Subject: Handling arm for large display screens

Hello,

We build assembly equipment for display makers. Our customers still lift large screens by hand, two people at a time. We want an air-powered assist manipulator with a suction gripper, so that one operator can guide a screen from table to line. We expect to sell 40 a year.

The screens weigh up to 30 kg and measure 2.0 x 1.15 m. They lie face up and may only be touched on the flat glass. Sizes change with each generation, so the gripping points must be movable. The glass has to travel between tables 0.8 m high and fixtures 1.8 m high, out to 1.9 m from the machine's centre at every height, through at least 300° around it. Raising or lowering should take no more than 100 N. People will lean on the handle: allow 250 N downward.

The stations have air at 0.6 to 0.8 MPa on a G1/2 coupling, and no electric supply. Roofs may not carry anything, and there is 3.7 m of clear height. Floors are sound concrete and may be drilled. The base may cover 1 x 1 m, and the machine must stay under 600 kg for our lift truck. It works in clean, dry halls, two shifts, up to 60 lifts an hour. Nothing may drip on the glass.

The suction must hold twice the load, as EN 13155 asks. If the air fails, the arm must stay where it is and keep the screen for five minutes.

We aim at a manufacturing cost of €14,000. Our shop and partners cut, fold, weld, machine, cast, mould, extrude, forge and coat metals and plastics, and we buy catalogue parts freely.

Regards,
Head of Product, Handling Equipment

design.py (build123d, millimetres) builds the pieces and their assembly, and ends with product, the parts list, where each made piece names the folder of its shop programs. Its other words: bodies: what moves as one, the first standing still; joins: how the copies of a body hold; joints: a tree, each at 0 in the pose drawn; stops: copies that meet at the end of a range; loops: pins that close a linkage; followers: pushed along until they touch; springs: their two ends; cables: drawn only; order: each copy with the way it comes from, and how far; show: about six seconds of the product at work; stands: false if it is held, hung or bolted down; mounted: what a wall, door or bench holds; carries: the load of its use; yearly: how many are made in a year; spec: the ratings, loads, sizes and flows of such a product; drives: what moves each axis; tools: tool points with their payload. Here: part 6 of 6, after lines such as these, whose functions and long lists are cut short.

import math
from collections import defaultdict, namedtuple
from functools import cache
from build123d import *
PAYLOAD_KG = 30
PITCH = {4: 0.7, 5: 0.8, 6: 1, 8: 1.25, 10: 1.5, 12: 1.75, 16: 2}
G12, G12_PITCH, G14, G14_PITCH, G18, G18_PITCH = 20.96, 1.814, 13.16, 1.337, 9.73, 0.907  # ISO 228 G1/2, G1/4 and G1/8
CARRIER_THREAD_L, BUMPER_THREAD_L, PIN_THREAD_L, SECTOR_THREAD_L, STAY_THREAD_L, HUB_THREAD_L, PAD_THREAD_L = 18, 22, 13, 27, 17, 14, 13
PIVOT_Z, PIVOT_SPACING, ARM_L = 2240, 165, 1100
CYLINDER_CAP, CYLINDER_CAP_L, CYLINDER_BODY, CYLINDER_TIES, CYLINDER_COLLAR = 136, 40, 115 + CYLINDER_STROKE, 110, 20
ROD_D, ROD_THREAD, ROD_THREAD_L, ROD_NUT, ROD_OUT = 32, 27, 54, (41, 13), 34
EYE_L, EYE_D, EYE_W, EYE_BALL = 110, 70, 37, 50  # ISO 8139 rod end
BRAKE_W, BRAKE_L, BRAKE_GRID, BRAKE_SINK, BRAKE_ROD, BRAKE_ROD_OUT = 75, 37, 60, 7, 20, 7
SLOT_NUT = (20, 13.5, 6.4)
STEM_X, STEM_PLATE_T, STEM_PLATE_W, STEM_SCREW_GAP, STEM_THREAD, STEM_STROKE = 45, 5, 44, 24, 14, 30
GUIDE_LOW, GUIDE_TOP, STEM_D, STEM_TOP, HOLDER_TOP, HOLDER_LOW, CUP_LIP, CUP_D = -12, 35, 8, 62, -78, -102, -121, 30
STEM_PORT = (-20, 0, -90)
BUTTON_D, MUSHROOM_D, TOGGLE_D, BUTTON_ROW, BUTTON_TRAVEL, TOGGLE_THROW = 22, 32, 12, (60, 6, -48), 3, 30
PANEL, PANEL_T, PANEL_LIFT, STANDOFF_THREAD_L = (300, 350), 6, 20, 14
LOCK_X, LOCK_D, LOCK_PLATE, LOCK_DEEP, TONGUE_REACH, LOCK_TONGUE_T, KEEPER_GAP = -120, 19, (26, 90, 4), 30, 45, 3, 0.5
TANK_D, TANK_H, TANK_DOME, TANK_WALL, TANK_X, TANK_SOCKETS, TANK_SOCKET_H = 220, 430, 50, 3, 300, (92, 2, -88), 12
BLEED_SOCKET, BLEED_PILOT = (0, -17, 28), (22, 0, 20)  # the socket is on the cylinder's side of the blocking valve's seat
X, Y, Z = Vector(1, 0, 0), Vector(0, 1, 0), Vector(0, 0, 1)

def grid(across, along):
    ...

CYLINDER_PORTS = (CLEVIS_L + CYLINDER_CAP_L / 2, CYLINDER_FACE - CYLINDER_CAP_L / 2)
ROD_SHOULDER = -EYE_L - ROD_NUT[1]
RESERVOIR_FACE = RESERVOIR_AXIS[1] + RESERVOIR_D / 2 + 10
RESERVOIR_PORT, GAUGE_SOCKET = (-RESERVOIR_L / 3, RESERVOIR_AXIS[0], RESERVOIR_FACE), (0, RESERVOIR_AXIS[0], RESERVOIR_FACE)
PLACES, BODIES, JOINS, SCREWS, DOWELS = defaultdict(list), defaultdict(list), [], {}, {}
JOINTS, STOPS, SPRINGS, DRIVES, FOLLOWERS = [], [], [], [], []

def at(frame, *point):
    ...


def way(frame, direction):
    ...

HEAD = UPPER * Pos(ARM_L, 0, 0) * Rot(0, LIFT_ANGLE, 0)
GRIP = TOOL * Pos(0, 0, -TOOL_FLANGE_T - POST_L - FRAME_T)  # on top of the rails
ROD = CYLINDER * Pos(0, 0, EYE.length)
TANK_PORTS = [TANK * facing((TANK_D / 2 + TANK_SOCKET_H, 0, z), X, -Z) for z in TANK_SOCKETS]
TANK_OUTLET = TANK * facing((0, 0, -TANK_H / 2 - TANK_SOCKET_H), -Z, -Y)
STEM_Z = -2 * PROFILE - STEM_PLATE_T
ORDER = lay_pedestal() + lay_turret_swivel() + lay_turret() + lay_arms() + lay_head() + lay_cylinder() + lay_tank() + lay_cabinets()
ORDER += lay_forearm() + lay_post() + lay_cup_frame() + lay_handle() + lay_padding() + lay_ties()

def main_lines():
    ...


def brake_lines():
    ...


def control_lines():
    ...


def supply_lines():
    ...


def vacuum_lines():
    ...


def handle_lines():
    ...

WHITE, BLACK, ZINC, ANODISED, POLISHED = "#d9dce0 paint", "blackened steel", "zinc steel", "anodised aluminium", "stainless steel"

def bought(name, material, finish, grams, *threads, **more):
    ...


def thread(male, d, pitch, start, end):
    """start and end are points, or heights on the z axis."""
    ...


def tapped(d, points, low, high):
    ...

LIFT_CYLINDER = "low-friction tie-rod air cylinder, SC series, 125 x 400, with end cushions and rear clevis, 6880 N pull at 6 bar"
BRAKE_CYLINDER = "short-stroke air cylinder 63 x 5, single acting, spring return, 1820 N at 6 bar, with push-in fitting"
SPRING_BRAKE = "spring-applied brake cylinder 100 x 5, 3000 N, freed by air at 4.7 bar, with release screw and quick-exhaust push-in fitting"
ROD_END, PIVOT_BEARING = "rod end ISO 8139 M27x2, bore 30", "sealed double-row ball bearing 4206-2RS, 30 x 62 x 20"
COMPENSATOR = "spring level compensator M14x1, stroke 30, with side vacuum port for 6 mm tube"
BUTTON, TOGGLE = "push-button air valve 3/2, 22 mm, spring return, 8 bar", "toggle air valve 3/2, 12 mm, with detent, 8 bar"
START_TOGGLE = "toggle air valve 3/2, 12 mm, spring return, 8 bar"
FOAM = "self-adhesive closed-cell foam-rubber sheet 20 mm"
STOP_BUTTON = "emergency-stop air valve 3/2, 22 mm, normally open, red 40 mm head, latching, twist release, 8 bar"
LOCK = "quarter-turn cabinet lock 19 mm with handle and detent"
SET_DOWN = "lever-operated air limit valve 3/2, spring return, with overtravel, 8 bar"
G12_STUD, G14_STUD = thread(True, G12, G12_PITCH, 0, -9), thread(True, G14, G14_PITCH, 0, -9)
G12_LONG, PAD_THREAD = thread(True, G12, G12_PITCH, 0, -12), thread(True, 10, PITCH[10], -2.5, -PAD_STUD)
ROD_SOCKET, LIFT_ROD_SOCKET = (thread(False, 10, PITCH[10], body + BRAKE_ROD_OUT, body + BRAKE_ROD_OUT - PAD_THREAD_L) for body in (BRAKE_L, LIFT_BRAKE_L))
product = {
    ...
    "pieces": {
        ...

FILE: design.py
        "Lift cylinder": bought(LIFT_CYLINDER, "aluminium", ANODISED, 9500, *[thread(False, G12, G12_PITCH, (0, -CYLINDER_CAP / 2, z), (0, 14 - CYLINDER_CAP / 2, z)) for z in CYLINDER_PORTS]),
        "Lift rod": bought(LIFT_CYLINDER, "chromed steel C45", "chrome", 4300, thread(True, ROD_THREAD, 2, ROD_SHOULDER, ROD_SHOULDER + ROD_THREAD_L)),
        "Rod nut": bought("thin nut M27x2", "steel", ZINC, 90, thread(False, ROD_THREAD, 2, 0, ROD_NUT[1])),
        "Rod end": bought(ROD_END, "steel", ZINC, 900, thread(False, ROD_THREAD, 2, -EYE_L, ROD_THREAD_L - 4 - EYE_L)),
        "Rod end ball": bought(ROD_END, "bearing steel 100Cr6", "ground steel", 250),
        "Clevis pin": bought("clevis pin 25 x 130 with head and circlip groove", "steel", ZINC, 550),
        "Clevis clip": bought("shaft circlip DIN 471 25 x 1.2", "spring steel", BLACK, 2, flexible=True),
        "Blocking valve": bought("pilot-operated blocking valve G1/2 with G1/8 load port, 10 bar", "aluminium", "dark grey paint", 190, G12_LONG,
                                 thread(False, G18, G18_PITCH, BLEED_SOCKET, Vector(BLEED_SOCKET) + 8 * Y)),
        "Bleed valve": bought("screw-in air-piloted 2/2 valve G1/8, normally closed, 1 mm orifice, with manual override, 10 bar", "brass", "nickel", 60, thread(True, G18, G18_PITCH, 0, -6)),
        "Burst valve": bought("plug-in hose-burst valve for 10 mm tube, 10 bar", "aluminium", ANODISED, 35),
        "Silencer": bought("sintered throttle silencer G1/2 on an adapter with a 4 mm push-in tapping", "brass", "brass", 90, G12_LONG),
        "Brake cylinder": bought(f"{BRAKE_CYLINDER}, through holes", "aluminium", ANODISED, 420),
        "Turret brake cylinder": bought(f"{BRAKE_CYLINDER}, tapped holes", "aluminium", ANODISED, 420, *tapped(6, grid(BRAKE_GRID, BRAKE_GRID), BRAKE_L - STAY_THREAD_L, BRAKE_L)),
        "Brake rod": bought(f"{BRAKE_CYLINDER}, through holes", "stainless steel", POLISHED, 90, ROD_SOCKET),
        "Turret brake rod": bought(f"{BRAKE_CYLINDER}, tapped holes", "stainless steel", POLISHED, 90, ROD_SOCKET),
        "Lining": bought("friction lining disc 24 x 3, friction 0.45", "bakelite", "dark grey plastic", 3),
        "Lift brake cylinder": bought(SPRING_BRAKE, "aluminium", ANODISED, 2600),
        "Lift brake rod": bought(SPRING_BRAKE, "stainless steel", POLISHED, 320, LIFT_ROD_SOCKET),
        "Lift lining": bought("friction lining disc 44 x 3, friction 0.45", "bakelite", "dark grey plastic", 9),
        "Tank": bought("air receiver 14 l, 10 bar, certified, with mounting ears", "steel", WHITE, 8200, thread(False, G12, G12_PITCH, -TANK_H / 2 - TANK_SOCKET_H, -TANK_H / 2),
                       *[thread(False, G14, G14_PITCH, (TANK_D / 2 + TANK_SOCKET_H, 0, z), (TANK_D / 2, 0, z)) for z in TANK_SOCKETS]),
        "Tank plug": bought("hexagon plug G1/4", "brass", "nickel", 18, G14_STUD),
        "Safety valve": bought("safety valve G1/4, 8.8 bar, with elbow", "brass", "nickel", 160, G14_STUD),
        "Tank inlet": bought("push-in elbow G1/4, 12 mm tube, 10 bar", "brass", "nickel", 40, G14_STUD),
        "Tank outlet": bought("hose elbow G1/2 with drain cock, 10 bar", "brass", "nickel", 180, G12_STUD),
        "Inlet coupling": bought("air coupling plug G1/2 with push-in end for 12 mm tube, 10 bar", "brass", "nickel", 80, G12_LONG),
        "Service unit": bought("air service unit G1/2: lockable shut-off, oil and water separator, regulator with gauge, check valve, 10 bar", "aluminium", "light grey paint", 1500),
        "Guard valve": bought("pressure-sensing 3/2 valve G1/8, open above its set pressure, 2 to 7 bar", "aluminium", ANODISED, 200),
        "Overspeed valve": bought("low-pressure amplifier valve 3/2, normally open, shut by a signal of 5 to 50 mbar, 8 bar", "aluminium", ANODISED, 200),
        **{name: bought("air-piloted 3/2 valve G1/8, normally closed, spring return, 8 bar", "aluminium", ANODISED, 170) for name in ("Start valve", "Run valve")},
        "Shuttle valve": bought("shuttle (OR) valve with 4 mm push-in ports, 8 bar", "aluminium", ANODISED, 80),
        "Lift brake valve": bought("air-piloted 3/2 valve G1/8, normally closed, spring return, with one-way throttle on its outlet, 8 bar", "aluminium", ANODISED, 200),
        "Regulator": bought("precision air regulator 0.1 to 8 bar with gauge and bracket", "aluminium", "light grey paint", 420),
        "Relay": bought("air-operated precision regulator G1/2, 0.1 to 8 bar, with bracket", "aluminium", "light grey paint", 720),
        "Sink valve": bought("air-piloted two-speed valve G3/8, full bore or throttled, 8 bar", "aluminium", ANODISED, 240),
        "Selector valve": bought("air-piloted 3/2 selector valve G1/8, two inlets, spring return, 8 bar", "aluminium", ANODISED, 170),
        "Load valve": bought("double-pilot 3/2 memory valve G1/8, two inlets, 8 bar", "aluminium", ANODISED, 170),
        "Grip valve": bought("double-pilot 3/2 memory valve G1/8, with dominant setting pilot, 8 bar", "aluminium", ANODISED, 170),
        "Interlock valve": bought("pressure-sensing 3/2 valve G1/8, open below its set pressure, 2 to 7 bar", "aluminium", ANODISED, 200),
        "Brake valve": bought("air-piloted 3/2 valve G1/8, normally open, spring return, with inlet check valve, 8 bar", "aluminium", ANODISED, 170),
        "Plug 8": bought("blanking plug for an 8 mm push-in port", "PA6", "black plastic", 1),
        "Distributor": bought("air distributor, eight push-in outlets, with gauge and lockable dump valve, 10 bar", "aluminium", ANODISED, 420),
        "Panel spacer": bought("hexagon stand-off M8 x 20, male and female", "steel", ZINC, 22, thread(True, 8, PITCH[8], 0, -STANDOFF_THREAD_L),
                               thread(False, 8, PITCH[8], PANEL_LIFT, PANEL_LIFT - STANDOFF_THREAD_L)),
        **{f"Grommet {d}": bought(f"rubber grommet for a {d} mm hole, 1.5 mm panel", "rubber", "black rubber", d // 5) for d in (10, 16, 20, 25, 40, 50)},
        "Feed grommet": bought("rubber grommet for a 24 mm hole, 3 mm wall, 17 mm bore", "rubber", "black rubber", 3),
        "Box grommet": bought("rubber grommet for a 20 mm hole, 2 mm panel", "rubber", "black rubber", 2),
        "Pedestal grommet": bought("rubber grommet for a 24 mm hole, 3 mm wall, 4 mm bore", "rubber", "black rubber", 4),
        "Hinge pin": bought("weld-on hinge 10 x 50 with stop and grooved pin, pin half", "mild steel S235", WHITE, 22),
        "Hinge socket": bought("weld-on hinge 10 x 50 with stop and grooved pin, socket half", "mild steel S235", WHITE, 16),
        "Hinge clip": bought("shaft circlip DIN 471 5 x 0.6", "spring steel", BLACK, 0.1, flexible=True),
        "Lock housing": bought(LOCK, "zinc", "chrome", 70, thread(True, LOCK_D, 1, 0, -20)),
        "Lock handle": bought(LOCK, "zinc", "chrome", 50, thread(False, 4, 0.7, 3 - LOCK_DEEP, 13 - LOCK_DEEP)),
        "Lock nut": bought("hex lock nut M19x1", "steel", ZINC, 4, thread(False, LOCK_D, 1, 0, 3)),
        "Lock tongue": bought("cam tongue 45 for a cabinet lock", "steel", ZINC, 18),
        "Slot nut": bought("T-slot nut for profile, slot 8, M6", "steel", ZINC, 12, thread(False, 6, 1, 1.2, -SLOT_NUT[2])),
        "Corner bracket": bought("die-cast corner bracket for 40 x 40 profile", "aluminium", "aluminium", 38),
        "End cap": bought("end cap for 40 x 40 profile", "PA6", "black plastic", 5),
        "Stem guide": bought(COMPENSATOR, "brass", "nickel", 45, thread(True, STEM_THREAD, 1, 0, GUIDE_TOP)),
        "Stem": bought(COMPENSATOR, "stainless steel", POLISHED, 70),
        "Stem spring": bought(COMPENSATOR, "stainless steel 304", POLISHED, 4),
        "Stem nut": bought("hex lock nut M14x1", "brass", "nickel", 6, thread(False, STEM_THREAD, 1, 0, 5)),
        "Cup": bought("vacuum suction cup 30 mm, flat, nitrile, 37 N at -0.6 bar", "rubber NBR", "black rubber", 4),
        "Manifold": bought("twin vacuum manifold with push-in ports", "aluminium", ANODISED, 130),
        "Ejector": bought("compact vacuum ejector, -0.85 bar, with filter, check valve, air-saving control, overriding blow-off and throttled vacuum tapping", "PA6", "dark grey plastic", 160),
        "Vacuum reservoir": bought("vacuum reservoir 0.75 l with foot", "aluminium", ANODISED, 380, thread(False, G14, G14_PITCH, GAUGE_SOCKET, (*GAUGE_SOCKET[:2], RESERVOIR_FACE - 10))),
        "Vacuum gauge": bought("vacuum gauge 50 mm, G1/4, with red and green ranges", "brass", "nickel", 90, G14_STUD),
        "Vacuum monitor": bought("pneumatic logic block with four vacuum switches, AND and OR elements, on-delay timer and warning whistle, 8 bar", "aluminium", ANODISED, 330),
        "Set-down valve": bought(SET_DOWN, "aluminium", ANODISED, 120),
        "Set-down lever": bought(SET_DOWN, "steel", ZINC, 25),
        "Button valve": bought(BUTTON, "brass", "chrome", 70, thread(True, BUTTON_D, 1, 0, -20)),
        "Button cap": bought(BUTTON, "PC", "#1d9a4e plastic", 4),
        "Mushroom cap": bought(BUTTON, "PC", "#1d9a4e plastic", 7),
        "Stop valve": bought(STOP_BUTTON, "brass", "yellow paint", 70, thread(True, BUTTON_D, 1, 0, -20)),
        "Stop cap": bought(STOP_BUTTON, "PC", "#c4161c plastic", 12),
        "Lower valve": bought(f"{BUTTON}, black", "brass", "chrome", 70, thread(True, BUTTON_D, 1, 0, -20)),
        "Lower cap": bought(f"{BUTTON}, black", "PC", "black plastic", 4),
        "Button nut": bought("hex lock nut M22x1", "brass", "nickel", 5, thread(False, BUTTON_D, 1, 0, 2.5)),
        "Toggle valve": bought(TOGGLE, "brass", "nickel", 30, thread(True, TOGGLE_D, 1, 0, -15)),
        "Toggle lever": bought(TOGGLE, "brass", "nickel", 2),
        "Start toggle valve": bought(START_TOGGLE, "brass", "nickel", 30, thread(True, TOGGLE_D, 1, 0, -15)),
        "Start toggle lever": bought(START_TOGGLE, "brass", "nickel", 2),
        "Toggle nut": bought("hex lock nut M12x1", "brass", "nickel", 2, thread(False, TOGGLE_D, 1, 0, 2.5)),
        "Arm foam": bought(f"{FOAM}, cut for the lower arm, 630 long", "foam rubber", "black rubber", 500),
        "Side foam": bought(f"{FOAM}, cut to 455 x 60", "foam rubber", "black rubber", 82),
        **{f"Forearm foam {length}": bought(f"{FOAM}, cut for the forearm, {length} long", "foam rubber", "black rubber", grams) for length, grams in ((450, 249), (280, 155), (54, 30))},
        "Wrist foam": bought(f"{FOAM}, cut for the wrist's hub, 60 high", "foam rubber", "black rubber", 36),
        "Conduit clip": bought("rubber-lined P-clip for 32 mm conduit, DIN 3016", "steel", ZINC, 22),
        "Tube clip": bought("rubber-lined P-clip for 4 mm tube, DIN 3016", "steel", ZINC, 4),
        **{f"{name} tie": bought("cable tie 4.8 x 450, nylon, 220 N", "pa66", "white plastic" if name == "Forearm" else "black plastic", 3, flexible=True) for name in ("Arm", "Forearm", "Post", "Beam")},
    },
    "bodies": BODIES,
    "joins": JOINS,
    "joints": JOINTS,
    "stops": STOPS,
    "loops": [{"between": ["lower arm", "head"], "at": at(HEAD, 0, 0, -PIVOT_SPACING), "axis": way(HEAD, Y)},
              {"between": ["piston", "upper arm"], "at": at(ROD, 0, 0, 0), "axis": way(ROD, Y)}],
    "springs": SPRINGS,
    "followers": FOLLOWERS,
    "drives": DRIVES,
    "tools": [{"on": "Post frame-1", "at": at(GRIP, 0, 0, STEM_Z + CUP_LIP), "payload_kg": PAYLOAD_KG}],
    # There is no electric supply. Air at 0.6 to 0.8 MPa, about 50 NL a cycle, rises through the column to the service unit and fills the tank, which feeds the distributor.
    # Ready: air from the distributor, behind its dump valve, passes in series the guard valve (open above 0.55 MPa), the emergency stop on the far door, the overspeed valve
    #   and the start valve. Toggle 2 sets the start valve, which then holds itself through the shuttle valve; after any break in that chain it stays off until toggle 2 is flicked again.
    #   The overspeed valve shuts at 20 mbar ahead of the silencer's throttle, which a rise of 0.5 m/s makes.
    # Run: toggle 1 pilots the run valve, which passes the ready air. This opens the blocking valve, frees the swivels' brakes and feeds the lift brake valve.
    #   Without it the cylinder's air is trapped, springs put on the lift's brake, and air behind the brake valve's check valve puts on the others.
    #   No tube lies on the cylinder's side of the blocking valve, and the burst valve shuts if the tube to it fails. The bleed valve is screwed into the blocking valve:
    #   while the lowering button on the far door, or its own button, is held, a stranded arm sinks through its brake at 40 mm/s.
    # Vacuum: the monitor gives "good" while both circuits are beyond -0.6 bar (twenty cups then hold 740 N, 2.5 times the load), and "gone" once both have been
    #   under -0.15 bar for 0.5 s (they can hold the screen down to -0.24 bar). In between it whistles and takes away "lift free", the lift brake valve's pilot:
    #   the lift locks at once and keeps its pressure, as it does if that pilot's tube comes off. The valve's throttle lets the brake go only after 1 s, when the pressure has settled.
    # Grip: button 2 sets the grip valve, which feeds both ejectors. Each stops at -0.75 bar, and keeps ten cups and a reservoir behind its check valve.
    # Lift: the relay copies what the load valve passes, 0.40 MPa empty or 0.49 MPa loaded. Button 3 is fed by "good", and sets it to loaded.
    #   Only "gone" resets the load and grip valves: after a release, after a lost screen, and when button 2 is let go with nothing on the cups.
    # Release: buttons 1 and 4, in series, switch the selector to the set-down regulator, 0.30 MPa, put the sink valve on its throttle and give "lift free", so the frame
    #   sinks slowly, with low vacuum too. On a support it bears down with 270 N, against about 170 N of the stems' springs. The same air then goes on through both
    #   set-down valves, which the stems open, and through the interlock, which opens under 0.43 MPa in the cylinder's line, and blows the cups off.
    # Brakes: turret 215, elbow 138 and wrist 160 N m at 0.6 MPa; lift 626 N m by its springs, 1.9 times the payload's moment.
    # The tubes inside the conduits, and the push-in tees and reducers where a line branches, are not drawn
    "cables": main_lines() + brake_lines() + control_lines() + supply_lines() + vacuum_lines() + handle_lines(),
    "order": ORDER,
    "show": [{"move": {"lift": -12}, "seconds": 0.6}, {"move": {"button 2": BUTTON_TRAVEL}, "seconds": 0.3}, {"move": {"button 2": 0, "button 3": BUTTON_TRAVEL}, "seconds": 0.3},
             {"move": {"lift": -8, "button 3": 0}, "seconds": 0.4}, {"move": {"lift": 20, "turret": -45, "elbow": -60, "wrist": 70}, "seconds": 2}, {"move": {"lift": -24}, "seconds": 1.6},
             {"move": {"button 1": BUTTON_TRAVEL, "button 4": BUTTON_TRAVEL}, "seconds": 0.3},  # two-hand release
             {"move": {"turret": 0, "elbow": 0, "wrist": 0, "lift": 0, "button 1": 0, "button 4": 0}, "seconds": 1.7}],
    "stands": False,
    "mounted": ["Floor plate-1", *[f"Anchor-{k + 1}" for k in range(4)]],
    "carries": [{"on": ["Post frame-1"], "newtons": 300}],
    "spec": {"grams": 460000,
             "loads": [{"on": "Post frame-1", "newtons": 300}, {"in": "Tank-1", "bar": 8}],
             "flows": [{"of": "air", "bar": 8, "in": at(TANK_PORTS[2], 20, 0, 14), "out": at(TANK_OUTLET, 26, 0, 45), "bore": 8},
                       {"of": "air", "bar": 0.6, "in": at(PLACES["Stem"][0], 0, 0, CUP_LIP + 7), "out": at(PLACES["Stem"][0], STEM_PORT[0] + 5, 0, STEM_PORT[2]), "bore": 3}]},
}
